Subject: Engine lathe for our repair shops

We run repair shops for pumps and mill drives, and need a manual engine lathe to replace several tired ones. We will sell it to sister companies too, about 300 a year, at a middle price.

The work is mostly steel shafts, up to 900 mm between centres, 250 kg, and 230 mm diameter over the cross slide. Flanges go to 360 mm over the bed. Now and then we must mount and face a wheel of 600 mm, 100 mm thick. We want 650 mm turned in one pass, bars up to 70 mm fed through the spindle, and slender shafts of 20 to 140 mm held steady at mid-length. Finished diameters should be round within 0.01 mm.

Our chucks have the D1-8 mount, our drills and centres Morse taper 4, and our tools 16 x 25 shanks.

We need 25 to 1,800 rpm, adjustable during a cut. Roughing a 150 mm steel bar at 100 rpm puts 4,500 N on the tool. Feeds should cover 0.06 to 0.6 mm a turn. We cut Unified threads from 4 to 56 per inch and the metric coarse pitches from 1 to 6 mm. The feed should stop by itself at three set shoulders when turning toward the chuck.

The operator must be able to brake with a foot while both hands are busy, and opening the guard over the drive must stop it.

Floor space is 2,400 x 1,400 mm with doors shut, on concrete that is not flat. Our crane allows 2,200 kg, filled. The supply is three-phase, 460 V, fused at 16 A. Chips and coolant get everywhere.

The maker will be an iron foundry with its own machine, gear and sheet-metal shops. They have standard gear hobs, but will not buy a special hob for a single gear.

**Design reasoning**

**What the work asks**

Roughing needs 4,500 N x 75 mm = 338 N m at the spindle at 100 rpm, about 3.5 kW. A 250 kg shaft puts 1,230 N on each centre. The top speed is 72 times the lowest, and it must vary under load.

**Swinging large wheels on a bed of ordinary height**

1. *A bed with a removable piece.* The spindle stands 229 mm over the flat ways. A plain bed for 600 mm wheels needs over 300 mm, which would make headstock, tailstock and slides at least 71 mm taller for rare work. Instead a gap block lifts out beside the headstock. The gap floor lies 345 mm below the axis, and 222 mm are free in front of the spindle face.

2. *Two pairs of ways.* The outer vee and flat guide the saddle, the inner pair the tailstock and steady rest, so the saddle's wings pass beside them. The bed is GJL-300 iron, 300 mm wide, with diagonal ribs and chip holes between.

3. *One hollow base.* Two separate pedestals would leave the bed alone to resist an uneven floor. One iron casting, 2,100 mm long with 16 mm walls, ties both ends together on six M16 levelling screws. Being hollow, it also houses motor and coolant and spares the crane.

**Torque at 100 rpm and speed at 1,800**

4. *Inverter, belts and two gear ranges.* A 5.5 kW motor gives 36 N m and is run up to about 3,280 rpm. A single reduction that still reaches 1,800 rpm is 1.8:1 and gives only 66 N m. A many-speed gearbox has the torque, but cannot vary during a cut. So three B belts (160:140) drive a sliding cluster. Low range gives 36 x 140/160 x 58/18 x 84/20 = 426 N m before losses, rated 390. High range (32:44:60) reaches 2,000 rpm.

5. *Spindle.* The bore is 80 mm. Taper rollers 32022 and 32020 sit in the front and middle walls, 224 mm apart between cup shoulders, and a 6020 floats at the rear. Putting the second taper bearing in the rear wall would stretch that distance to 345 mm, and a warming spindle would upset the preload half as much again. Two jammed nuts set it.

**Thirty-six threads without changing gears**

6. *Cone and tumbler.* Loose change gears for every thread are cheap but slow. Nine gears of 32 to 56 teeth, picked by one dial, and two two-position levers give 9 x 4 = 36 threads. The 56 gear gives 56, 28, 14 and 7 per inch. For metric work a 127-tooth wheel and gears of 40, 44, 48, 54 and 56 teeth are used.

7. *Feed rod beside the leadscrew.* Plain feeding does not wear the thread. In the apron, 28:47, a 1:70 worm and 60:72 drive a 16-tooth rack pinion: 2.85 mm divided by the threads per inch, so 0.051 to 0.71 mm a turn. A coarse lever multiplies this by four.

8. *A worm wheel from a standard hob.* The bronze wheel is hobbed straight through at the worm's 3.2 degree lead angle and bedded in. It has less contact than a throated wheel.

9. *Overload and shoulders.* Two sprung balls in the feed-rod coupling slip at an estimated 1.8 N m. A 2 mm brass pin protects the leadscrew: 2 x 3.14 mm² x 220 N/mm² x 10 mm = 14 N m. An interlock bar keeps half nuts and feed from engaging together. Four cams on an indexed rod throw out the feed clutch.

**Holding tool and shaft**

10. *Slides* are iron dovetails with taper gibs, so wear is taken up by two end screws. A lantern toolpost takes the 16 x 25 shank.

11. *Tailstock.* The 68 mm quill travels 140 mm. Fully out, with the centre 206 mm from the body, weight and roughing force together, 5,730 N x 206 mm over about 28,000 mm³, bore and keyway taken off, give 42 N/mm²; even mild steel yields only above 200.

12. *Rests.* A hinged three-finger steady takes 16 to 158 mm; a two-finger rest follows the tool.

**Stopping**

13. *Foot brake on the motor pulley.* There the torque is small, 36 N m against up to 426 at the spindle. 300 N at the tread's front edge, less the return spring, lifts the shoe with 1,060 N, and 1,060 N x 112/80 x 0.35 x 0.08 m = 42 N m, above the motor's 36. The tread is 915 mm long, and the pedal also cuts the drive. A keyed switch on the end cover opens the main contactor.

**Making 300 a year**

- Base, bed, headstock, saddle and other housings: sand-cast iron, which suits cored rooms and bosses at this volume. The large ones are stress-relieved before milling.
- Main and feed gears: 16MnCr5, turned and hobbed. End gears: C45. All take standard hobs of module 1.5, 2 or 2.5, except the 45-tooth ends of the 60/45 sliders: only 12.4 mm from the larger gear, they leave a hob no room to run out and must be shaped.
- Spindle: forged 42CrMo4, turned, hardened, ground.
- Most shafts: C45, turned, with ground seats.
- Cabinet, guards and sheet covers: 2 mm steel, cut, bent, mostly welded, and powder-coated, so no dies.
- Half nuts, slide nuts and the forks of the feed levers: bronze.
- Bought: motor, inverter, belts, bearings, seals, pumps, switches, lamp, screws.

**Order of assembly**

1. Levelling screws, motor, brake, pedal and pump go into the base.
2. Bed, gap block and racks follow.
3. The feed gearbox is built aside and bolted on. The headstock casting is mounted, then its gears go in through the top, its shafts from the left and the spindle from the right.
4. End gears, belts, saddle and apron.
5. Leadscrew, feed rod and control rod enter from the right, then their end bracket. The stop rod follows on its own bearings.
6. Slides, rests, tailstock, cabinet, guards, lamp and coolant pipe.

**Check against the brief**

- 900 mm between centres: to be checked with the centres in use. Of the 1,044 mm from spindle face to quill, the nose takes 16 and the quill stands out 5 to clear its ejecting screw, which leaves 1,044 - 16 - 5 - 900 = 123 mm. Two plain Morse 4 centres, 160 mm long with 102.5 in the taper, need 2 x 57.5 = 115 mm; a live one needs more. If it and the headstock centre's sleeve together stand out over 123 - 57.5 = 65.5 mm, bed and rods must be lengthened by the difference before release.
- 250 kg: met for quill strength, 42 against 200 N/mm²; stiffness to be tested.
- 230 mm over the cross slide: met, 270, with both rests taken off.
- 360 mm over the bed: met, also without the rests; 451 over the inner vee, 406 past the saddle's wings.
- 600 mm wheel: it mounts, as the gap swings 670 over its dowels, but normal facing is missed. The wings reach 205 mm further left than the toolpost can, so the tool must overhang at least that far and cut lightly. Before release the left wings must end 145 mm further right, level with the apron, which leaves 205 - 145 = 60 mm of overhang. The carriage's left stop, the follow rest's seat and the left keepers then have to move, the front keeper onto the apron, and whether the shorter wings still guide the saddle well has to be worked out.
- 650 mm in one pass: met, 768, with the steady taken off and the top slide swivelled clear of the tailstock. A 900 mm shaft is turned end for end.
- 70 mm bar: met, bore 80. D1-8, Morse 4 and 16 x 25 shanks: met.
- Slender shafts, 20 to 140 mm: met, the steady takes 16 to 158.
- Roundness 0.01 mm: to be tested.
- 25 to 1,800 rpm: met, 20 to 2,000. During a cut the speed varies within one range; the range is changed at standstill.
- Roughing: torque met, 390 against 338 N m, up to about 120 rpm; chatter to be tested.
- Feeds: met, 0.051 to 0.71 mm. Threads: met, the metric pitches as change gear / cone gear x 1, 2 or 4 mm, such as 54/48 x 4 = 4.5; 27 per inch and 0.8 mm pitch are not available.
- Three shoulders: met with four cams, toward the chuck only, for shoulders at least 24 mm apart; repeatability to be tested.
- Foot brake: torque met on paper; stopping time to be tested. Guard switch: it cuts the drive's power; run-down time to be tested. Belts and gears coast meanwhile, so before release the switch must also lock the end cover until they stand still; how standstill is sensed reliably has to be worked out.
- Floor: met, 2,167 x 1,246 mm over handles, and 1,295 deep with the top slide swivelled to the front. The six levelling screws take up the uneven concrete.
- Mass: estimated 1,820 kg filled, 380 under the crane's limit; the first machine is to be weighed.
- Supply: current met, 12.5 A on the 16 A fuse. The inverter is listed for 400 V; that its input range takes in 460 V has to be confirmed before it is ordered.
- Chips and coolant: splash guard, wipers on the ways and a sealed cabinet door are fitted; tightness to be tested.
- Price: not costed; whether it lands in the middle has to be worked out for 300 a year before release.

The two changes due before release are not yet in the model: it still has the long left wings, with the carriage's left stop, the follow rest's seat and the left keepers in their old places, and its end-cover switch has no lock.

One trade-off remains. Just above 277 rpm the high range gives about 59 N m, so full power returns only near 880 rpm.

design.py (build123d, millimetres) builds the pieces and their assembly, and ends with product, the parts list, where each made piece names the folder of its shop programs. Its other words: bodies: what moves as one, the first standing still; joins: how the copies of a body hold; joints: a tree, each at 0 in the pose drawn; stops: copies that meet at the end of a range; loops: pins that close a linkage; couples: gears, screws, belts and cables; followers: pushed along until they touch; springs: their two ends; order: each copy with the way it comes from, and how far; show: about six seconds of the product at work; pushed: stays until it is moved on; in_place: wound, tied or threaded where it sits; yearly: how many are made in a year; spec: the ratings, loads, sizes and flows of such a product; turn: leaves its place by turning; aside: pushed off its place meanwhile; drives: what moves each axis; tools: tool points with their payload; harnesses: wires and cables with their ends, holds and runs, cut to length; fills: oil, gas, sand, potting or vacuum in a vessel, not drawn. Part 1 of 12:

FILE: design.py
import math
from functools import cache

from build123d import *


# Engine lathe 457 x 1000. x runs along the bed from the left end of the base, y rearward from the spindle, z up from the floor.
# Housings and panels are dimensioned from that datum; turned pieces lie along their own z. A pair (from, to) is a span.
RIGHT, LEFT, REAR, FRONT, UP, DOWN = (1, 0, 0), (-1, 0, 0), (0, 1, 0), (0, -1, 0), (0, 0, 1), (0, 0, -1)
ADD, CUT = Mode.ADD, Mode.SUBTRACT


def polar(radius, angle, centre=(0, 0)):
    return centre[0] + radius * math.cos(math.radians(angle)), centre[1] + radius * math.sin(math.radians(angle))


def heading(a, b):
    return math.degrees(math.atan2(b[1] - a[1], b[0] - a[0]))


def between(a, to_a, b, to_b, side):
    """The centre of an idler at given distances from two shafts."""
    apart = math.dist(a, b)
    return polar(to_a, heading(a, b) + side * math.degrees(math.acos((to_a**2 + apart**2 - to_b**2) / (2 * to_a * apart))), a)


def meshing(teeth, at, spin, other_teeth, other_at):
    """The angle at which the other gear stands in mesh."""
    line = heading(at, other_at)
    return (line + 180 - (180 - teeth * (line - spin)) / other_teeth) % (360 / other_teeth)


def about(middle, size):
    return middle - size / 2, middle + size / 2


def grid(us, vs):
    return [(u, v) for u in us for v in vs]


def around(centre, spots):
    return [(centre[0] + u, centre[1] + v) for u, v in spots]


def less(a, b):
    return a[0] - b[0], a[1] - b[1]


def mid(span):
    return sum(span) / 2


def size(span):
    return span[1] - span[0]


def inset(span, by):
    return span[0] + by, span[1] - by


# ---- Standard sizes
CLEAR = {3: 3.4, 4: 4.5, 5: 5.5, 6: 6.6, 8: 9, 10: 11, 12: 13.5, 16: 17.5}
CAP_HEAD = {3: 5.5, 4: 7, 5: 8.5, 6: 10, 8: 13, 10: 16, 12: 18, 16: 24}
SOCKET = {3: 2.5, 4: 3, 5: 4, 6: 5, 8: 6, 10: 8, 12: 10, 16: 14}
NUT = {6: (10, 5.2), 8: (13, 6.8), 10: (16, 8.4), 12: (18, 10.8), 16: (24, 14.8)}  # across flats, height
KEY = {12: (4, 4, 2.5, 1.8), 15: (5, 5, 3, 2.3), 20: (6, 6, 3.5, 2.8), 25: (8, 7, 4, 3.3), 30: (8, 7, 4, 3.3), 38: (10, 8, 5, 3.3),
       32: (8, 7, 2, 5), 40: (8, 7, 4, 3.3), 102: (12, 8, 5, 3.3)}  # by shaft: width, height, depth in the shaft, in the hub
BEARING = {6004: (20, 42, 12), 6204: (20, 47, 14), 6206: (30, 62, 16), 6020: (100, 150, 24)}
TAPER_BEARING = {32022: (110, 170, 38, 29), 32020: (100, 150, 32, 24)}  # bore, outside, width, width of the cup
CIRCLIP = {20: (19, 1.2, 4, 2.6), 32: (30.3, 1.5, 5.2, 3.6)}  # by shaft: groove, thickness, lug, back
RUN, SLIP, PRESS, K5, END_PLAY, BACKLASH = 0.05, 0.03, 0.02, 0.01, 0.2, 0.12
GEAR_BORE = 20 + SLIP  # 20 F7: a keyed gear passes the bearing seats of its shaft by hand
THRUST, THRUST_WASHER = {51102: (15, 28, 9), 51104: (20, 35, 10)}, 2.8
TICK_D, TICK_DEEP, TICK_LONG = 1, 0.15, (3, 4.8)  # the engraving cutter; plain and fifth ticks
SHEET, PLATE, BONDED_T = 2, 1.5, 1.5  # steel panels, aluminium plates, seals under the bolts that stand in oil
BLEND, FOOT_COVE, BOSS_COVE = 6, 12, 20  # of cast edges; where a foot or boss grows from a wall

# ---- Base
BASE_X, BASE_Y, RIM_Z, CURB_Z, TRAY_Z, PAD_Z = (0, 2100), (-350, 310), 478, 515, 450, 485
BASE_WALL, RIM_W = 16, 38
KNEE_X, KNEE_Y, KNEE_Z, TROUGH_Z, SKIRT_Z = (672, 1798), -130, 274, 236, 55
BEVEL, FEET_X = (12, 22), ((150, 625), (1810, 2012))
POCKET_W, POCKET_Z, POCKET_DEEP, LEVEL_INSET = 110, (60, 164), 70, 35
FRONT_POCKETS, REAR_POCKETS = (76, 559, 1957), (76, 559, 2036)
LEVELLERS = grid(FRONT_POCKETS, [BASE_Y[0] + LEVEL_INSET]) + grid(REAR_POCKETS, [BASE_Y[1] - LEVEL_INSET])
MOTOR_DOOR_Y, MOTOR_DOOR_Z = (-255, 215), (40, 425)
MOTOR_DOOR_SCREWS = grid(inset(MOTOR_DOOR_Y, 20), inset(MOTOR_DOOR_Z, -12))
PUMP_AT, PUMP_Z, PUMP_SHELF_T, PUMP_DOOR_X, PUMP_DOOR_Z = (1897, 190), 246, 5, (1827, 1970), (236, 420)
PUMP_SHELF_SCREWS, PUMP_DOOR_SCREWS = grid(inset(PUMP_DOOR_X, 30), [PUMP_Z - 32]), grid(inset(PUMP_DOOR_X, -9), (265, 405))
HOSE_HOLE, GROMMET_H = (2000, 245), 16
DRAIN_W, DRAIN_H, SCREEN, SCREEN_SLOTS = 240, 40, (276, 64), range(-112, 113, 8)
SUMP_PLUG, SUMP_GLASS = (1897, 54), (2010, 220)  # 27 litres to the glass, 18 of them above the impeller
DAM_X, DAM_Y = (452, 468), (-296, -206)
NAME_PLATE, SERIAL_PLATE = (1674, 378, 252, 80), (84, 429, 102, 64)  # centre x, z, width, height

# ---- Brake
PEDAL_AXIS, PEDAL_SHAFT_X, PEDAL_ARMS, PEDAL_SWING = (-170, 155), (70, 1826), (740, 1655), 6
TREAD_X, TREAD_Y, TREAD_Z = (725, 1640), (-332, -258), (78, 130)
BRAKE_X, DRUM_D, SHOE_ANGLE, LINING = (101, 121), 160, (145, 215), 5
SHOE_PIVOT, BRAKE_NOSE, BRAKE_NOSE_R = (-25, 128), 33, 8  # the pivot lies on the line of the friction, so it brakes alike both ways
ANCHOR_X, ANCHOR_SCREWS = (PEDAL_SHAFT_X[0] - 15, PEDAL_SHAFT_X[0]), grid(PEDAL_AXIS[:1], (50, 116))
BRAKE_SPRING_Y, BRAKE_SPRING_Z, BRAKE_REST_Y, BRAKE_REST_Z = -230, (60, 143), -90, 118
BRAKE_SPRING = (3, 22, 14, 104)  # wire, outside, active coils, free length
PILLAR_TOP, PILLAR_SCREWS = 212, grid(about(PEDAL_AXIS[0], 28), [195])

# ---- Bed
CENTRE_Z, WAY_Z = 1088, 859
BED_X, BED_HALF, WEB_HALF, WEB, THROAT_HALF = (150, 2012), 150, 125, 20, 50
SHEAR_Z, CLAMP_Z, CLAMP_T, CLAMP_TENON, CLAMP_HALF, FOOT_HALF, FOOT_Z = 835, 825, 18, 8, 82, 200, 517
FRONT_VEE, REAR_VEE = (-130, 886), (70, 875)  # apexes, topped by 2
GAP_X, GAP_Z = (562, 870), 743
BED_BOLTS = grid((200, 600, 1850, 1972), (-165, 165))
GAP_BOLTS, GAP_DOWELS, GAP_EYE = grid((610, 822), (-28, 28)), [(650, -28), (782, 28)], (mid(GAP_X), 0)
RACK_X, RACK_Y, RACK_Z, RACK_MODULE, RACK_SCREW_Z = (650, 1930), (-142, -125), 815, 2, 826.5
GAP_RACK_SCREWS, RACK_SCREWS = (679, 738, 796, 855), (950, 1185, 1420, 1655, 1890)
GAP_RACK_DOWELS, RACK_DOWELS = (708, 826), (1010, 1830)  # take the feed's thrust
BED_STOP = (2004, 93)
ROD_Y = -195
LEAD_AXIS, FEED_AXIS, CONTROL_AXIS, STOP_AXIS = (ROD_Y, 767.5), (ROD_Y, 700), (ROD_Y, 618), (ROD_Y, 546)
LEAD_D, LEAD_PITCH, LEAD_THREAD_X, ROD_D, ROD_START, FEED_ROD_START = 34.8, 6.35, (640, 1894), 25, 541, 560
LEAD_PITCH_D, LEAD_DEPTH, LEAD_FLANK = LEAD_D - LEAD_PITCH / 2, LEAD_PITCH / 4 + 0.25, 14.5
SHEAR_PIN, SHEAR_NECK_D, SHEAR_FLOAT = 2, 28, 2  # brass, in a slot, so it bears torque only: 4.5 N m in threading, and shears at 14 N m, 4700 N
COUPLING_X, COUPLING_PIN_X, SAFETY_X, SAFETY_D, SAFETY_BALLS = (ROD_START, 582), 549, 571, 16, (60, 240)  # slips at 1.8 N m, 4000 N on the carriage
BRACKET_X, BRACKET_SCREWS, BRACKET_LUG_SCREW = (1937, 1990), grid((1964,), (659, 734)), (1964, 822)
BRACKET_TOP, FEED_ROD_OILER = 812, (1968, -205)
LEAD_THRUST_X, BORE_CAP = (BRACKET_X[0] - END_PLAY, 1958), (52, 6)  # where each 51104 begins
LEAD_NUT_X = LEAD_THRUST_X[1] + THRUST[51104][2]
STOP_CAMS, STOP_CAM_REACH, STOP_BEARINGS = {1531: 120, 1571: 60, 1607: 0, 1641: 240}, 36, (573, 1973)  # x: angle of the lobe

# ---- Headstock
HEAD_X, HEAD_Y, HEAD_TOP, HEAD_FLOOR, HEAD_WALL = (165, 535), (-240, 300), 1213, 880, 18
BROW_Y, BROW_Z, SKIRT_TOP = -192, 1128, 848
HEAD_ROOM_X, MID_WALL_X, BOSS_END, BOSS_D = (189, 510), (280, 316), 572, 248
LID_X, LID_Y, LID_T = (174, 524), (-176, 292), 12
LID_SCREWS = grid(inset(LID_X, 7.5), (-160, 130, 276))
LID_GASKET, FILLER_AT = 1, (410, 200)
HEAD_BOLTS = [(199, -72), (222, 185), (463, -90), (485, 185)]  # with the lid off, a long key reaches each between the shafts
HEAD_DOWELS, HEAD_EYES = [(520, 0)], grid([mid(MID_WALL_X)], (-130, 210))
SEAT_BACK_Y, JACK_Y, JACK_PUSH, JACK_PULL = 210, (214, 234), (180, 843), (208, 843)  # two screws swing the headstock about its dowel
SPINDLE_AXIS, SPINDLE_TAIL, NOSE_X, FLANGE_W, SPINDLE_BORE = (0, CENTRE_Z), 14, 648, 53, 80
NOSE_D, NOSE_TAPER, NOSE_H, STUD_CIRCLE, STUD_HOLE = 225, 139.719, 16, 171.45, 26.2  # camlock D1-8
NOSE_SOCKET, NOSE_SOCKET_TAPER = 83.058, 0.052  # Morse 7, for the centre's sleeve
NOSE_SOCKET_LONG = (NOSE_SOCKET - SPINDLE_BORE) / NOSE_SOCKET_TAPER
SPINDLE_NUT_W, PULSES, CAP_SCREW_DEEP = 20, 4, 11
CAP_DRAINS, CAP_DRAIN_D, CAP_DRAIN_DEEP = (76, 91), 18, 12
SPINDLE_THREAD_X = (HEAD_X[0] - 2 * SPINDLE_NUT_W - 2, HEAD_X[0] - 3)
CAM_D, CAM_PLAY, CAM_OFFSET, CAM_DEPTH, CAM_R, CAM_SCREW_R = 22, 0.15, 19, 26, (66, 107), 101
CAM_LOBE, CAM_LOBE_D, CAM_RISE = about(STUD_CIRCLE / 2, 20.5), 19.6, 1
LAY_AXIS, INPUT_AXIS, RAIL_AXIS = (50, 968), (145, 968), (-175, 930)
MAIN_MODULE, FEED_MODULE, END_MODULE, FEED_W = 2.5, 1.5, 2, 12
BACK_X, HIGH_X, BULL_X, RANGE_SHIFT, FORK_X = (373, 395), (398, 420), (476, 504), 52, (438, 450)
INPUT_BOSS_X, SEAT_END, PULLEY_X, GROOVES = 110, 525, (34, 97), (46.5, 65.5, 84.5)
INPUT_PULLEY_D, MOTOR_PULLEY_D = 140, 160
INPUT_PULLEY_RECESS, MOTOR_PULLEY_RECESS = (29, 47, 20), (36, 60, 42)  # two radii, and where the floor lies
MOTOR_AXIS, MOTOR_X, MOTOR_PLATE_T = (60, 208), 127, 12
MOTOR_STUDS, MOTOR_BOSS_Z, MOTOR_SLIDE = grid((165, 450), about(MOTOR_AXIS[0], 268)), 32, 12
REVERSE_AXIS, DRIVE_AXIS, FEED_SHAFT_END = (-96, 1016), (-96, 948.5), 388
REVERSE_IDLER = between(SPINDLE_AXIS, 101.55, REVERSE_AXIS, 79.05, -1)
GROOVE_W, CRANK_R, RANGE_CRANK_R, LEVER_SWING = 12.4, 36, 69.4, 44
LAND_D, LAND_H, SLIDER_NECK, SHIFT_PIN = 40, 0.5, 30, (8, 36)  # a fork bears on the plain lands of its groove, clear of the teeth
SHIFT_FORK_T = GROOVE_W - 2 * LAND_H - 2 * END_PLAY
SHIFT, CRANK_RISE = CRANK_R * math.sin(math.radians(LEVER_SWING / 2)), CRANK_R * (1 - math.cos(math.radians(LEVER_SWING / 2)))
SLIDER_HALF = GROOVE_W / 2 + FEED_W
TWIN_HALF = SLIDER_HALF + SHIFT
HUB_D, HUB_H, HUB_SHANK, SHORT_SHANK, STEM_Z, DETENT_R, DETENT_ANGLE, DETENT_LONG = 48, 35, 95, 60, 20, 16, 225, 16
HEAD_GLASS, HEAD_PLUG, CARRIAGE_STOP = (285, 989), (-205, 890), (168, 895)
OIL_Y, OIL_RISER_X, OIL_DROPS, OIL_PIPE_Z, OIL_PIPE_D, OIL_BEND, OIL_RIB_X = 62, 250, (313, 517), (1004, 1191, 1162), 6, 15, 328
OIL_DAM, OIL_DAM_BORES = 4, (112, 126)
LUBE_PUMP_W, LUBE_PUMP_SCREWS = 56, grid(about(0, 76), [0])
FEED_COVER_T, FEED_COVER_SCREWS = 10, [(-75, 982), (-122, 982), (-145, 930)]
FEED_SHAFT_CLIPS = (HEAD_X[0] + BEARING[6004][2], MID_WALL_X[1] - 16 - CIRCLIP[20][1])
HUB_SEAT, HUB_RING_Z, CRANK_SEAT_D, IDLER_BUSH, END_BUSH = 27, -6, 6.2, (16, 20), (25, 30)

# ---- Feed gearbox and end gears
BOX_X, BOX_Y, BOX_Z, BOX_WALL, BOX_COVER_END, BOX_COVER_T = (136, 533), (-350, -125), (518, 846), 14, 468, 12
BOX_COVER_SCREWS = grid((223, 377), (839, 525)) + grid((461,), (833, 711, 584))
BOX_BOLTS = grid((240, 490), (560, 812))
CONE_AXIS, TUMBLER_AXIS = polar(67.5, 218, LEAD_AXIS), (-180, 625)
CONE_TEETH, CONE_X, CONE_IN_MESH = (56, 52, 48, 46, 44, 40, 38, 36, 32), 326, 40
CONE_CLIPS, TUMBLER_X = (CONE_X - CIRCLIP[20][1], CONE_X + len(CONE_TEETH) * FEED_W), CONE_X + (CONE_TEETH.index(CONE_IN_MESH) + 0.5) * FEED_W
BOX_CLIP_X, BLIND_SEAT_X, LEAD_SEATS_X, FEED_SEAT_X = BOX_X[0] + BEARING[6004][2], (505, 517), (473, 519), BOX_X[1] - BEARING[6004][2]
BOX_CLIPS = {"feed rod": (BOX_CLIP_X, FEED_SEAT_X - CIRCLIP[20][1]), "leadscrew": (LEAD_SEATS_X[0] - CIRCLIP[20][1], LEAD_SEATS_X[1] + BEARING[6004][2]),
             "sliding shaft": (BOX_CLIP_X,), **dict.fromkeys(("cone shaft", "tumbler shaft"), (BOX_CLIP_X, BLIND_SEAT_X[0] - CIRCLIP[20][1]))}
BOX_GASKET, BOX_FILLER, END_PLATE_T = 1, (-300, 810), 7
LEFT_PLATE_SCREWS = [(-160, 793), (-224, 790), (-273, 745), (-240, 678), (-206, 602), (-160, 602), (-160, 665)]
RIGHT_PLATE_SCREWS = grid(about(ROD_Y, 48), (675, 792))
TUMBLER_SPRING_X = (BOX_CLIP_X + CIRCLIP[20][1] + 2, TUMBLER_X - 23)
TUMBLER_IDLER = between(TUMBLER_AXIS, 69, CONE_AXIS, 75, 1)
END_IDLER, END_GEAR_X, END_GEAR_W, END_KEY_X = between(DRIVE_AXIS, 168, TUMBLER_AXIS, 200, 1), (98, 128), 14, 114
END_IDLER_SCREWS, END_IDLER_HOLES = [polar(28, a) for a in (30, 150, 270)], [polar(72, a) for a in range(0, 360, 60)]
QUADRANT_SCREWS, QUADRANT_T, QUADRANT_SWING = grid([56], (735, 808)), 14, (-0.5, 6)
SPARE_GEARS, GEAR_PEG = (40, 44, 54, 56), (-55, 578)
DIAL_AT, BOX_GLASS, BOX_PLUG, OUTPUT_X = (392, 634), (202, 715), (-262, 540), (383, 570)
DIAL_GAP, DIAL_CRANK_R, DIAL_INDEX_R, DISC_Y, DIAL_SEAT_Y, DIAL_SEAT_D = 7, 54, 40, (-311, -303), -341, 46
TOE_R, TOE_LAP, DIAL_SEAL = 5, 2, (16, 24, 5)
TUMBLER_TOE, TUMBLER_DROP, TUMBLER_CLIP_Z, YOKE_X = (DISC_Y[1] - TOE_LAP, 681), 13.5, -19.6, (-17, -8)
LOCK_BALL, LOCK_BALL_D, LOCK_REACH, LOCK_HOLE, LOCK_PLAY = (TUMBLER_TOE[0] - 2, TUMBLER_TOE[1] - 12), 6, 10, 9, 0.1
INDEX_PLATE, LEVER_PLATE, LEVER_PLATE_LEAN = (355, 555), (340, -349), 45
STRIP_X, BUTTON_X, BUTTON_Z = (470, 532), 501, (810, 745, 680, 615, 550)
STRIP_SCREWS = grid((475, 527), (524, 712, 840))
HOOD_X, HOOD_SCREWS = (533, 585), [(-238, 668), (-150, 668)]

# ---- Carriage
CARRIAGE_X, CARRIAGE_TRAVEL = 1358, (-511, 257)
WING_X, BRIDGE_X, SADDLE_TOP, WING_IN, WING_OUT = about(CARRIAGE_X, 600), about(CARRIAGE_X, 250), 912, 102, 185
APRON_X, APRON_Y, APRON_Z, APRON_END = (1205, 1610), (-330, -156), (650, 868), 18
APRON_BOLTS, APRON_BOLT_SUNK, APRON_DOWELS = grid(inset(APRON_X, 9), (-305, -225)), 23, grid(inset(APRON_X, 9), [-265])
KEEPER_X, KEEPER_Y = inset(WING_X, 23), 168
LOCK_AT, OIL_PUMP_AT, APRON_FILLER = (1569, -176), (1500, 886), (1560, -280)
SUCTION_AT, WING_OILERS, CROSS_OILERS, QUILL_OILER = (OIL_PUMP_AT[0], -306), grid((1110, 1490), [126]), grid(about(CARRIAGE_X, 90), (-305, 180)), (1850, 0)
PINION_AT, WHEEL_AT, SELECTOR_AT, CROSS_AT = (1287.5, 799), (1247, 745), (1380.85, 766), (CARRIAGE_X, 899)
CROSS_IDLER = between(SELECTOR_AT, 90, CROSS_AT, 58.5, -1)
RACK_WHEEL_Y, SELECTOR_SHIFT, INNER_WALL_Y = -314, 13.5, (-243, -221)
WORM_AXIS, WORM_MODULE, WORM_D, WORM_TEETH, WORM_WHEEL_W, WORM_CLIP_Z = (-251.25, 700), 1.5, 26.7, 70, 16, 38.4
ROD_GEAR_X, ROD_GEAR_TEETH, WORM_GEAR_TEETH = 1484, 28, 47
WORM_SHIFT, WORM_LEAD_ANGLE = 0.1, math.degrees(math.atan(WORM_MODULE / WORM_D))  # the wheel's profile shift in modules, and its helix
WORM_RIB_X, WORM_LONG, WORM_JOURNAL, WORM_PLUG_D, WORM_PLUG_X = (1334, 1354), 24, 16, 40, APRON_X[1] - 24
SLEEVE_D, SLEEVE_END_D, SLEEVE_HEAD, SLEEVE_KEY_Z, SLEEVE_SEAL = 32, 30, 36, -20, (47, 7)
FEED_PIVOT, FEED_LEVER_X, WHEEL_BOSS_Y, WHEEL_Y = (-356, 827), 1392.5, -388, -414
APRON_GLASS, APRON_PLUG, TRIP_AT, TRIP_Y = (1582, 704), (1424, 670), (1452, 622), (-230.5, -220.5)
TRIP_FINGER_Y, TRIP_SQUARE, TRIP_WELL, TRIP_WELL_Z, TRIP_FRONT = (-269.7, -261.7), 10, ((1428, 1472), (-275, -260.5)), 604, -289
TRIP_RING_Z = 22
THREAD_DIAL_AT, THREAD_DIAL_Z = (1642, -233), (740, 842)
THREAD_DIAL_SCREWS, THREAD_DIAL_SLIDE, THREAD_DIAL_GRIP = grid((-248,), (795, 825)), 5.4, 17
CONTROL_HUB_X, CONTROL_LEVER_X, CONTROL_SWING, CONTROL_STOP_R, CONTROL_LUG, CONTROL_DETENT_X, RUN_DETENT_X = (APRON_X[1], 1664), 1650, 15, 21, 24, 1976, 1952
GATE_PIN, GATE_PIN_OUT, GATE_DEEP, GATE_PULL, GATE_SPRING, GATE_SPRING_LONG = (6, 30), 12, 3.5, 6, (2.2, 37.5, 3, 36), 22  # the lever's notch at off; wire, outside, active coils, free length
CROSS_W, CROSS_Y, CROSS_TOP, CROSS_TRAVEL, CROSS_PITCH, CROSS_NUT_Y = 186, (-320, 286), 953, (-70, 205), 5, -17
CROSS_TAIL, TOP_TAIL, GIB, GIB_TAPER, SADDLE_BACK = (120, 20), (76, 16), 6, 0.02, 250  # dovetails: width at the top, height
GIB_SUNK, GIB_SCREW_LONG = (6, 18), 24  # a new gib's thick and thin end; it can go in 12, which takes up 0.24
CROSS_NECK_Y, CROSS_DIAL_W, CROSS_NECK_GRIP, CROSS_NECK_SCREWS = -432, 30, 20, grid(about(CARRIAGE_X, 60), [886])
SWIVEL_Y, SWIVEL_D, SWIVEL_BOLT_R, SWIVEL_H = -200, 184, 77, 24
SWIVEL_NUT, SWIVEL_NUT_WAY = (16, 24, 6), (about(CARRIAGE_X, 50), about(SWIVEL_Y + SWIVEL_BOLT_R - 0.5, 21))  # width, degrees, thickness
SWIVEL_LUG_D, SWIVEL_LUG_H, SWIVEL_LUG_ANGLE = 8, 11, 10  # by this lug the swivel takes each nut round with it
SWIVEL_INDEX = [(CARRIAGE_X, SWIVEL_Y - SWIVEL_D / 2 - reach) for reach in (0, 8)]
TOP_X, TOP_W, TOP_H, TOP_SCREW_H, TOP_NUT_X, TOP_TRAVEL, TOP_PITCH = (-105, 165), 127, 55, 29, 70, (-40, 84), 2.5
POST_X, TOP_LOCK_X = -55, -8

# ---- Levers: x, face y, z, angle as it stands, the end of its swing that it is at
LEVERS = {"range lever": (454, HEAD_Y[0], 1043, 6, 1), "reverse lever": (241, HEAD_Y[0], 970, -8, 1), "coarse lever": (354, HEAD_Y[0], 970, -8, 1),
          "double lever": (184, BOX_Y[0], 812, 43, 1), "fourfold lever": (291, BOX_Y[0], 812, -22, -1), "leadscrew lever": (415, BOX_Y[0], 812, -22, 1),
          "half nut lever": (1561, APRON_Y[0], LEAD_AXIS[1], -74, 1), "clutch lever": (1391, APRON_Y[0], 697, -65, 1)}
HEAD_LEVERS, BOX_LEVERS, APRON_LEVERS = list(LEVERS)[:3], list(LEVERS)[3:6], list(LEVERS)[6:]
LEVER_X = {name: lever[0] for name, lever in LEVERS.items()}
HALF_NUT_X, HALF_NUT_OPEN, HALF_NUT_PIN, HALF_NUT_RELIEF, HALF_NUT_SCREW = LEVER_X["half nut lever"], 8, 24, 4, 160
CLUTCH_CRANK_R, DOG_X, DOG_W = 24, (1470, 1474), 10
CLUTCH_SHIFT = 2 * CLUTCH_CRANK_R * math.sin(math.radians(LEVER_SWING / 2))
CLUTCH_X, CLUTCH_KEY_Z, CONTROL_KEY_Z = LEVER_X["clutch lever"] + CLUTCH_SHIFT / 2, 31, 26
SLEEVE_KEYWAY = about(CLUTCH_X + CLUTCH_KEY_Z - CLUTCH_SHIFT / 2 - APRON_X[0], CLUTCH_SHIFT + 22)
INTERLOCK_AXIS, INTERLOCK_X, INTERLOCK_STROKE = (-322, LEAD_AXIS[1]), (SELECTOR_AT[0] + 10, HALF_NUT_X - 5.55), 2.5

# ---- Tailstock
TAIL_X, SOLE_X, SOLE_HALF, SOLE_TOP, TAIL_HALF, TAIL_TOP = (1700, 1982), (1740, 1997), 98, 895, 60, 1136
QUILL_X, QUILL_D, QUILL_TRAVEL, QUILL_PITCH, QUILL_KEY_X, QUILL_KEYWAY, TAIL_CHIN_Z = (1692, 1968), 68, 140, 5, 1722, (10.1, 6.5), 1040
QUILL_SCREW_TIP = QUILL_X[0] + 98 - TAIL_X[1]  # ejects a Morse 4 shank as the quill comes home
QUILL_KEY_D, QUILL_KEY_FLANGE, QUILL_KEY_SCREWS, QUILL_PAD = 24, 4, grid([0], about(0, 38)), (10, 8)
QUILL_PAD_HOLE, QUILL_LOCK_DEEP = 10.2, 21  # the pad lies in the core hole of the lock's thread
TAIL_CLAMP_AT, ECCENTRIC, TAIL_CLAMP_SWING, QUILL_LOCK_X = (1866, 1000), 2, 40, 1750
TAIL_CLAMP_BITE, TAIL_CLAMP_SPARE, DRAW_BOLT_EYE, DRAW_BOLT_THREAD, CLAMP_NUT_SUNK = 70, 15, (-24, 26), (-203, -169), 8  # the eccentric bites 20 degrees before its top
SET_OVER = [(1864, 926), (1838, 908)]
SOLE_HOLES = grid((1780, 1940), (-30, 30))  # hold the sole while its top is milled
WIPER_T, SOLE_REBATE = 6, 9  # the wipers that face the saddle stand back from the sole's nose
TAIL_WIPER_SEATS, TAIL_WIPER_SCREWS = {LEFT: SOLE_X[0] + SOLE_REBATE, RIGHT: SOLE_X[1]}, grid((-88, -60), [874]) + grid(about(REAR_VEE[0], 20), [884])
TAIL_CAP_T, TAIL_DIAL_W, TAIL_LEVER_LEAN, TAIL_TRAVEL = 11, 20, 4, (-720, 0.5)

# ---- Rests: finger tip, barrel from, barrel to, thumb screw, all from the centre
STEADY_X, STEADY_W, STEADY_RING, STEADY_ANGLES, STEADY = 1030, 48, (90, 134), (90, 210, 330), (58, 90, 228, 112)
STEADY_HINGE, STEADY_CLAMP_Y, STEADY_LUG, STEADY_TRAVEL = 152, -170, 28, (-353, 118.1)
FOLLOW_X, FOLLOW_ANGLES, FOLLOW = 1286, (90, -12), (29, 64, 170, 82)
FOLLOW_BOLTS = grid((1198,), (122, 166))
BARREL_D, BARREL_END, FINGER_D, FINGER_TIP, FINGER_IN, FINGER_OUT = 46, 13, 25, 28, 8, 21
FLARE = ((-14, 48), (8, 30), (42, 22.5))  # height over the ring, half width

# ---- Covers, cabinet, guard, lamp and coolant
COVER_X, COVER_LEDGE, COVER_TOP, COVER_LATCH = (8, 163), 866, 1213, (-110, 1160)
CHART_PLATE, WARNING_PLATE = (88, 1015, 124, 216), (75, 769, 110, 142)
COVER_HINGE, COVER_HINGES_Z, HINGE_HOLES = (164, 308), (930, 1150), [(18, -10), (18, -30)]
HINGE_SCREWS = [(COVER_HINGE[0] + u, z + v) for z in COVER_HINGES_Z for u, v in HINGE_HOLES]
CABINET_X, CABINET_Y, CABINET_Z, DOOR_T = (210, 588), (345, 630), (560, 1357), 24
CABINET_BOLTS = grid((245, 500), (914, 1160))
DOOR_HINGE, DOOR_HINGES_Z, DOOR_LOCK = (202, 631), (680, 1240), (550, 960)
COVER_SWING, DOOR_SWING = 110, 180
MOUTH_X, MOUTH_Z, COLLAR_H, DOOR_SEAL = inset(CABINET_X, 18), inset(CABINET_Z, 18), 20, (9, 6)  # the collar presses the seal from 6 to 4
FILTER, FILTER_MOUTH, AIR_OUTLETS = (124, 12), 96, grid(about(mid(CABINET_X), 140), [1255])
PANEL_Y, INVERTER_AT, FAN_AT = 367, (372, 1125), (535, 660)
RAIL_X, RAILS_Z, RESISTOR_AT, RESISTOR_LONG, ISOLATOR_AT = (232, 566), (840, 668), (540, 1125), 215, (520, 1220)
RAIL_SCREWS, RESISTOR_SCREWS = grid(inset(RAIL_X, 8), RAILS_Z), grid(RESISTOR_AT[:1], about(RESISTOR_AT[1], RESISTOR_LONG - 16))
RAIL_DEVICES = {"End stop": (8, 44, 30, 20, 24, 0), "Main breaker": (53.4, 85, 68, 45, 44, 3), "Main contactor": (45, 85, 97, 51, 68, 5),
                "Pump breaker": (45, 90, 75, 45, 50, 3), "Pump contactor": (45, 58, 73, 35, 51, 5), "Control breaker": (35.6, 85, 68, 45, 44, 2),
                "Control supply": (40, 125, 113, 110, 100, 4), "Run relay": (22.5, 75, 70, 40, 40, 3), "Switch terminals": (46.8, 48, 42, 33, 31.5, 9),
                "Power terminals": (80.6, 48, 42, 33, 31.5, 13),
                "Control terminals": (72.8, 48, 42, 33, 31.5, 14)}  # width, height, depth, height of the front, depth of the shoulders, poles
RAIL_ROWS = [(0, 248, ("Main breaker", "Main contactor", "Pump breaker", "Pump contactor", "Control breaker", "Control supply", "Run relay")),
             (1, 248, ("Switch terminals",)), (1, 330, ("Power terminals",)), (1, 462, ("Control terminals",))]  # rail, x, what stands between two end stops
DUCT_X, DUCTS_Z, DUCT_W, DUCT_H, DUCT_SLOT, DUCT_PITCH = (250, 550), (948, 732), 30, 60, 14, 20
DUCT_SCREWS = grid(inset(DUCT_X, 30), DUCTS_Z)
PEDAL_SWITCH_AT, PEDAL_SWITCH_Y, COVER_SWITCH_AT, SWITCH_PRESSED = (116, 182), -250, (45, -310), 4
GUARD_SWITCH_W, GUARD_SWITCH_Y, GUARD_SWITCH_SPIN, GUARD_KEY_DEEP = 30, (-42, 26), 77, 21  # its slot lies along the cover's swing
GUARD_KEY_AT = (COVER_SWITCH_AT[1] + (COVER_SWITCH_AT[0] - COVER_X[0] - SHEET) / math.tan(math.radians(GUARD_SWITCH_SPIN)), CURB_Z + GUARD_SWITCH_W / 2)
GUARD_KEY_SCREWS = grid(about(0, 20), [0])
PEDAL_SWITCH_SCREWS, COVER_SWITCH_SCREWS = around(PEDAL_SWITCH_AT, [(-10, 0), (10, 0)]), [polar(reach, GUARD_SWITCH_SPIN, COVER_SWITCH_AT) for reach in (-10, 10)]
ROD_CAM_D, ROD_CAM_THROW = 50, 6
PICKUP_X, PICKUP_Y, PICKUP_SCREWS = 150.5, 66, grid([100], about(CENTRE_Z, 32))
FASCIA_Z, DISPLAY = (1266, 1355), (395, 1314, 96, 46)
BOARD, BOARD_HOLES, BOARD_STANDOFF = (120, 60, 1.6), grid(about(0, 110), about(0, 50)), 12
GUARD_X, GUARD_TOP, GUARD_LIP_Y, GUARD_BACK_Y, GUARD_KNEE_Z, GUARD_FOOT_Z = (588, 1992), 1214, 450, 565, 825, 572
GUARD_SCREWS, GUARD_TIES = grid((700, 1290, 1880), (466,)), [(500, 1180), (500, 900)]
LAMP_Y, LAMP_FOOT, LAMP_JOINTS, LAMP_HEAD, LAMP_AIM = 250, 1617, [(1617, 1005), (1759, 1234), (1484, 1299)], (1405, 1364), 221
SHELF_T, SHELF_SCREWS, PIPE_X, PIPE_DROP, PIPE_TOP, VALVE_X = 10, grid((1530, 1600), (150,)), 1535, 40, 1213, (1427, 1481)
PIPE_SOCKET_H, PIPE_SWING, NOZZLE_BALL_X, NOZZLE_TILT, LAMP_BASE_H = 30, (-171, 177), VALVE_X[0] - 14, 35, 58
SHIELD_X, SHIELD_Y, SHIELD_SCREWS = (BED_X[0] - 3, BED_X[0]), (106, 296), grid([116], (560, 800))
BLANKED = {"Gearbox cover": (FRONT, BOX_Y[0], [(223, 584)]), "Gearbox": (RIGHT, BOX_X[1], grid([-304], (538, 770))), "Headstock": (RIGHT, HEAD_X[1], [(HEAD_PLUG[0], 912)]),
           "End bracket": (FRONT, -230, grid(about(mid(BRACKET_X), 30), [657]))}  # set screws blank the holes by which these castings hang for painting

# ---- Ways of the cables
GLAND = {12: (15, 5.6), 16: (20, 8), 20: (24, 10)}  # by thread: across flats, cable
GLAND_H, GLAND_THREAD, GLAND_ROW_Y, WALL_GLAND_Z, CLIP_REACH, CLIP_T = 22, 8, 405, 400, 12, 1.5
CABLES = {"pickup": (252, 12), "cover": (276, 12), "pedal": (300, 12), "rod": (520, 12), "lamp": (546, 12), "pump": (409, 16), "buttons": (486, 16),
          "motor": (338, 20), "mains": (375, 20)}  # x and thread of each one's gland in the cabinet's floor
WALL_GLANDS = {"pedal": CABLES["pedal"][0], "pump": 2050, "buttons": CABLES["buttons"][0], "motor": CABLES["motor"][0]}  # x in the base's rear wall
ROD_CABLE_AT, BUTTON_CABLE_AT = (574, 648), (510, -296)
DECK_Z = RIM_Z - BASE_WALL
CLIPS = {"pickup": (LEFT, HEAD_X[0], grid([252], (1020, 900)), 90), "shield": (RIGHT, BED_X[0], [(276, 640)], 90),
         "cover": (UP, RIM_Z, grid([138], (170, -200)), 90), "pedal": (DOWN, DECK_Z, [(230, 150), (165, -150)], 90),
         "lamp": (REAR, WEB_HALF, grid((700, 1050, 1400), [702]), 0), "loop": (REAR, WEB_HALF, [(1502, 640)], -90),
         "pump": (REAR, BASE_Y[1], grid(range(560, 2000, 350), [452]), 0), "buttons": (DOWN, DECK_Z, grid([480], (130, -130)), 90)}  # face, screws, angle
THICK_CLIPS = ("pump", "buttons")
CABINET_EARTH, OUTER_EARTH, DOOR_EARTH, BASE_EARTH, STUD_PILOT = (560, 780), (362, 368), (275, 900), (365, 445), 3

# ---- Angles at which the shafts stand, so that their teeth mesh
BULL_SPIN, LAY_SPIN, INPUT_SPIN = 6.45, 81.53, 287.28
FEED_GEAR_SPIN, REVERSE_SPIN, DRIVE_SPIN, TUMBLER_SPIN = 5.59, 92, 296, 13.41
CONE_SPIN, SLIDING_SPIN, FEED_SPIN = 16, 268, 88
OUTPUT_SPIN = meshing(45, FEED_AXIS, FEED_SPIN, 45, LEAD_AXIS)
WORM_SPIN = meshing(ROD_GEAR_TEETH, FEED_AXIS, 0, WORM_GEAR_TEETH, WORM_AXIS)
PINION_SPIN = 90
WHEEL_SPIN = meshing(72, PINION_AT, PINION_SPIN, 18, WHEEL_AT) - 120
SELECTOR_SPIN = meshing(72, PINION_AT, PINION_SPIN, 60, SELECTOR_AT)
CROSS_IDLER_SPIN = meshing(60, SELECTOR_AT, SELECTOR_SPIN, 60, CROSS_IDLER)
CROSS_SPIN = meshing(60, CROSS_IDLER, CROSS_IDLER_SPIN, 18, CROSS_AT) + 40
WORM_X = SELECTOR_AT[0] + math.pi * WORM_MODULE * math.remainder((SELECTOR_SPIN + 90) * WORM_TEETH - 90 + WORM_SPIN, 360) / 360
TOP_Z = CROSS_TOP + SWIVEL_H
TOP_AXIS = (SWIVEL_Y, TOP_Z + TOP_SCREW_H)

# ---- Shafts: the way of the axis, its place, the angle of the keys
SHAFTS = {"motor": (RIGHT, MOTOR_AXIS, 90), "input shaft": (RIGHT, INPUT_AXIS, INPUT_SPIN), "layshaft": (RIGHT, LAY_AXIS, LAY_SPIN), "spindle": (RIGHT, SPINDLE_AXIS, BULL_SPIN),
          "reverse idler": (RIGHT, REVERSE_IDLER, meshing(75, SPINDLE_AXIS, FEED_GEAR_SPIN, 60, REVERSE_IDLER)),
          "reverse shaft": (RIGHT, REVERSE_AXIS, REVERSE_SPIN), "drive shaft": (RIGHT, DRIVE_AXIS, DRIVE_SPIN),
          "end idler": (RIGHT, END_IDLER, meshing(48, DRIVE_AXIS, DRIVE_SPIN, 120, END_IDLER)), "tumbler shaft": (RIGHT, TUMBLER_AXIS, TUMBLER_SPIN),
          "tumbler idler": (RIGHT, TUMBLER_IDLER, meshing(32, TUMBLER_AXIS, TUMBLER_SPIN, 60, TUMBLER_IDLER)),
          "cone shaft": (RIGHT, CONE_AXIS, CONE_SPIN), "sliding shaft": (RIGHT, LEAD_AXIS, SLIDING_SPIN), "feed rod": (RIGHT, FEED_AXIS, FEED_SPIN),
          "leadscrew": (RIGHT, LEAD_AXIS, OUTPUT_SPIN), "control rod": (RIGHT, CONTROL_AXIS, 0), "stop rod": (RIGHT, STOP_AXIS, 0), "pedal": (RIGHT, PEDAL_AXIS, 0),
          "worm": (RIGHT, WORM_AXIS, WORM_SPIN), "worm wheel": (REAR, SELECTOR_AT, SELECTOR_SPIN), "rack pinion": (REAR, PINION_AT, PINION_SPIN),
          "carriage wheel": (FRONT, WHEEL_AT, WHEEL_SPIN), "cross idler": (REAR, CROSS_IDLER, CROSS_IDLER_SPIN), "cross screw": (FRONT, CROSS_AT, CROSS_SPIN),
          "compound screw": (RIGHT, TOP_AXIS, 160), "quill screw": (RIGHT, SPINDLE_AXIS, 228), "thread dial": (UP, THREAD_DIAL_AT, 0),
          "tailstock clamp": (REAR, TAIL_CLAMP_AT, -TAIL_LEVER_LEAN)}


# ---- Features; "x" sketches are (y, z), "y" sketches (x, z), "z" sketches (x, y)
def plane(axis, at):
    return {"x": Plane.YZ.offset(at), "y": Plane.XZ.offset(-at), "z": Plane.XY.offset(at)}[axis]


def outline(points):
    """A polygon; a third number rounds that corner."""
    with BuildSketch() as sketch:
        Polygon(*[p[:2] for p in points], align=None)
        for u, v, radius in (p for p in points if len(p) == 3):
            fillet(sketch.vertices().sort_by_distance((u, v, 0))[0], radius)
    return sketch.sketch


def push(sketch, axis, span, mode=ADD):
    extrude(plane(axis, min(span)) * sketch, amount=abs(size(span)), dir={"x": RIGHT, "y": REAR, "z": UP}[axis], mode=mode)


def prism(axis, span, points, mode=ADD):
    push(outline(points), axis, span, mode)


def tapered(axis, span, points):
    """A cast prism with one degree of draft from span[0]."""
    face, way = (plane(axis, span[0]) * outline(points)).face(), Vector({"x": RIGHT, "y": REAR, "z": UP}[axis]) * size(span)
    extrude(face if face.normal_at().dot(way) > 0 else -face, amount=way.length, taper=1)


def pad(axis, span, us, vs, radius=0, mode=ADD):
    prism(axis, span, corners(us, vs, radius), mode)


def cored(axis, span, points, radius=6):
    """A room in a casting, with the fillets that its core leaves."""
    with BuildPart() as core:
        prism(axis, span, points)
        ends = core.edges().group_by({"x": Axis.X, "y": Axis.Y, "z": Axis.Z}[axis])
        fillet(ends[0] + ends[-1], radius)
    add(core.part, mode=CUT)


def corners(us, vs, radius=0):
    return [(u, v, radius) if radius else (u, v) for u, v in ((us[0], vs[0]), (us[1], vs[0]), (us[1], vs[1]), (us[0], vs[1]))]


def cove(u, v, radius, side=1):
    """The section of the fillet in an inside corner at (u, v), which opens toward side and +v."""
    tip, top, back, sole = u + side * (radius + 1), v + radius + 1, u - side * BLEND, v - BLEND
    return [(u, v, radius), (tip, v), (tip, sole), (back, sole), (back, top), (u, top)]


def block(xs, ys, zs, mode=ADD):
    pad("z", zs, xs, ys, mode=mode)


def boss(axis, span, spots, d, mode=ADD):
    with BuildSketch() as sketch:
        with Locations(*spots):
            Circle(d / 2)
    push(sketch.sketch, axis, span, mode)


def drill(axis, span, spots, d):
    boss(axis, span, spots, d, CUT)


def counterbore(axis, span, spots, screw, deep=None):
    """Clearance holes for cap screws that enter at span[0]."""
    drill(axis, span, spots, CLEAR[screw])
    drill(axis, (span[0], span[0] + math.copysign(deep or screw, size(span))), spots, CAP_HEAD[screw] + 1)


def radial(d, span, angle, z=0, mode=CUT):
    """A hole or barrel across z, between two radii."""
    with Locations(Rot(0, 0, angle) * Pos(mid(span), 0, z) * Rot(0, 90, 0)):
        Cylinder(d / 2, size(span), mode=mode)


def turned(points, mode=ADD):
    revolve(Plane.XZ * outline(points), Axis.Z, mode=mode)


def drill_point(place, d):
    """The cone that a twist drill leaves beyond its full diameter."""
    with Locations(place):
        Cone(d / 2, 0, 0.3 * d, align=(Align.CENTER, Align.CENTER, Align.MIN), mode=CUT)


def stepped(start, *steps, bore=0, edge=0.5):
    """A shaft or hub along z: each step is (diameter, where it ends); both ends are chamfered."""
    points, z = [], start
    for d, end in steps:
        points += [(d / 2, z), (d / 2, end)]
        z = end
    (first, _), (last, _) = points[0], points[-1]
    turned([(bore / 2, start), (first - edge, start), (first, start + edge), *points[1:-1], (last, z - edge), (last - edge, z), (bore / 2, z)])


def keyway(shaft, span, side=1):
    width, _, _, deep = KEY[shaft]
    block((0, side * (shaft / 2 + deep)), about(0, width + SLIP), span, CUT)


def slot(axis, span, a, b, width):
    with BuildSketch() as sketch:
        SlotCenterPoint([mid(pair) for pair in zip(a, b)], b, width)
    push(sketch.sketch, axis, span, CUT)


def keyseat(shaft, span, side=1, play=0, out=0):
    """out: how far it goes on through a hub round the shaft."""
    width, _, deep, _ = KEY[shaft]
    with BuildSketch() as sketch:
        with Locations((0, mid(span))):
            SlotOverall(size(span), width + play, rotation=90)
    push(sketch.sketch, "x", (side * (shaft / 2 - deep), side * (shaft / 2 + out)), CUT)


def ring_groove(shaft, z):
    """For an O-ring 12 x 2."""
    turned(corners((shaft / 2 - 1.6, shaft / 2), about(z, 2.7)), CUT)


def clip_groove(shaft, z):
    groove, thick, _, _ = CIRCLIP[shaft]
    turned([(groove / 2, z - 0.05), (shaft / 2, z - 0.05), (shaft / 2, z + thick + 0.05), (groove / 2, z + thick + 0.05)], CUT)


def hexagon(flats, span, mode=ADD):
    prism("z", span, [polar(flats / math.sqrt(3), a) for a in range(0, 360, 60)], mode)


def folded(points, thick=SHEET, radius=SHEET):
    """The section of a bent sheet: the metal lies to the left of the line through the points."""
    ways = [heading(a, b) for a, b in zip(points, points[1:])]
    near, far = [points[0]], [polar(thick, ways[0] + 90, points[0])]
    for point, before, after in zip(points[1:], ways, ways[1:]):
        bend = (after - before + 180) % 360 - 180
        near.append((*point, radius + thick * (bend > 0)))
        far.append((*polar(thick / math.cos(math.radians(bend / 2)), before + bend / 2 + 90, point), radius + thick * (bend < 0)))
    return [*near, points[-1], polar(thick, ways[-1] + 90, points[-1]), *far[::-1]]


@cache
def tooth_outline(module, count, shift=0):
    """Involute teeth of 20 degrees, one of them on +x."""
    pitch, pressure = module * count / 2, math.radians(20)
    middle, thick = pitch + shift * module, module * (math.pi / 2 + 2 * shift * math.tan(pressure)) - BACKLASH
    base, tip, root = pitch * math.cos(pressure), middle + module, middle - 1.25 * module
    foot = base if base > root + 0.2 else root

    def half(r):
        roll = math.acos(min(base / r, 1))
        return math.degrees(thick / (2 * pitch) + math.tan(pressure) - pressure - math.tan(roll) + roll)

    with BuildLine() as tooth:
        for side in (-1, 1):
            ThreePointArc(*[polar(r, side * half(r)) for r in (foot, middle, tip)])
            if foot > root:
                Line(polar(root, side * half(foot)), polar(foot, side * half(foot)))
        Line(polar(tip, -half(tip)), polar(tip, half(tip)))
        Line(polar(root, half(foot)), polar(root, 360 / count - half(foot)))
    with BuildSketch() as sketch:
        make_face([edge.rotate(Axis.Z, 360 * k / count) for k in range(count) for edge in tooth.edges()])
    return sketch.sketch


def teeth(module, count, span):
    push(tooth_outline(module, count), "z", span)


def tick_spots(d, angles):
    return [polar(d / 2 + TICK_D / 2 - TICK_DEEP, angle) for angle in angles]


def ticks(d, angles):
    """Engraved graduations round a dial from its edge at z = 0; each fifth is longer."""
    for every, length in zip((1, 5), TICK_LONG):
        drill("z", (0, length), tick_spots(d, angles[::every]), TICK_D)


def index_tick(axis, edge, way, d, centre=(0, 0)):
    """The tick that a dial is read against, on top of the collar beside it."""
    drill(axis, (edge, edge + way * TICK_LONG[1]), around(centre, tick_spots(d, [90])), TICK_D)


def divided(count):
    return [360 * k / count for k in range(count)]


def arc_slot(radius, swing, width, span, angle=0):
    with BuildSketch() as sketch:
        SlotArc(Edge.make_circle(radius, start_angle=angle - swing / 2, end_angle=angle + swing / 2), width)
    push(sketch.sketch, "z", span, CUT)


def dovetail(middle, floor, tail, grow=0):
    wide, high = tail
    lean = math.tan(math.radians(30))
    root, top = wide / 2 - high * lean, wide / 2 + grow * lean
    return [(middle - root, floor), (middle + root, floor), (middle + top, floor + high + grow), (middle - top, floor + high + grow)]


def gibbed_way(axis, span, middle, floor, tail):
    """The female dovetail, with room on its upper-coordinate side for a taper gib that is thickest at span[0]."""
    a, b, c, d = dovetail(middle, floor, tail, 0.5)
    rooms = (GIB + RUN + GIB_TAPER * abs(size(span)), GIB + RUN)
    loft([plane(axis, at) * outline([a, (b[0] + room, b[1]), (c[0] + room, c[1]), d]) for at, room in zip(span, rooms)], ruled=True, mode=CUT)
    for (at, spot), inward in zip(gib_screws(span, middle, floor, tail), (1, -1)):
        way = math.copysign(1, size(span)) * inward
        floor_at = at + GIB_SUNK[1] * way
        drill(axis, (at, floor_at), [spot], 17)
        drill_point(put((way, 0, 0) if axis == "x" else (0, way, 0), floor_at, spot), 17)
        drill(axis, (at, floor_at + (GIB_SCREW_LONG + 4) * way), [spot], 6)


def gib_screws(span, middle, floor, tail):
    edge = middle + tail[0] / 2 - (tail[1] - 9) * math.tan(math.radians(30)) + GIB + 5.5
    return [(span[0], (edge + GIB_TAPER * abs(size(span)), floor + 9)), (span[1], (edge, floor + 9))]


def lever_at(name):
    return LEVERS[name][0], LEVERS[name][2]


def lever_middle(name):
    return LEVERS[name][3] - LEVERS[name][4] * LEVER_SWING / 2


def lever_stop(name):
    return polar(DETENT_R, lever_middle(name), lever_at(name))


def lever_seats(names, deep):
    """The bore, stop pin hole and two detent dimples of each lever."""
    face = LEVERS[names[0]][1]
    drill("y", (face, face + deep), [lever_at(n) for n in names], 16)
    drill("y", (face, face + 8), [lever_stop(n) for n in names], 5 - K5)
    drill("y", (face, face + 2), [polar(DETENT_R, lever_middle(n) + DETENT_ANGLE + s * LEVER_SWING / 2, lever_at(n)) for n in names for s in (-1, 1)], 4)


def blanked_holes(casting):
    way, face, spots = BLANKED[casting]
    drill("x" if way == RIGHT else "y", (face, face - 10 * sum(way)), spots, 6)


def plate_screws(wide, high):
    return grid(about(0, wide - 14), about(0, high - 14))


AXIS = [(0, 0)]
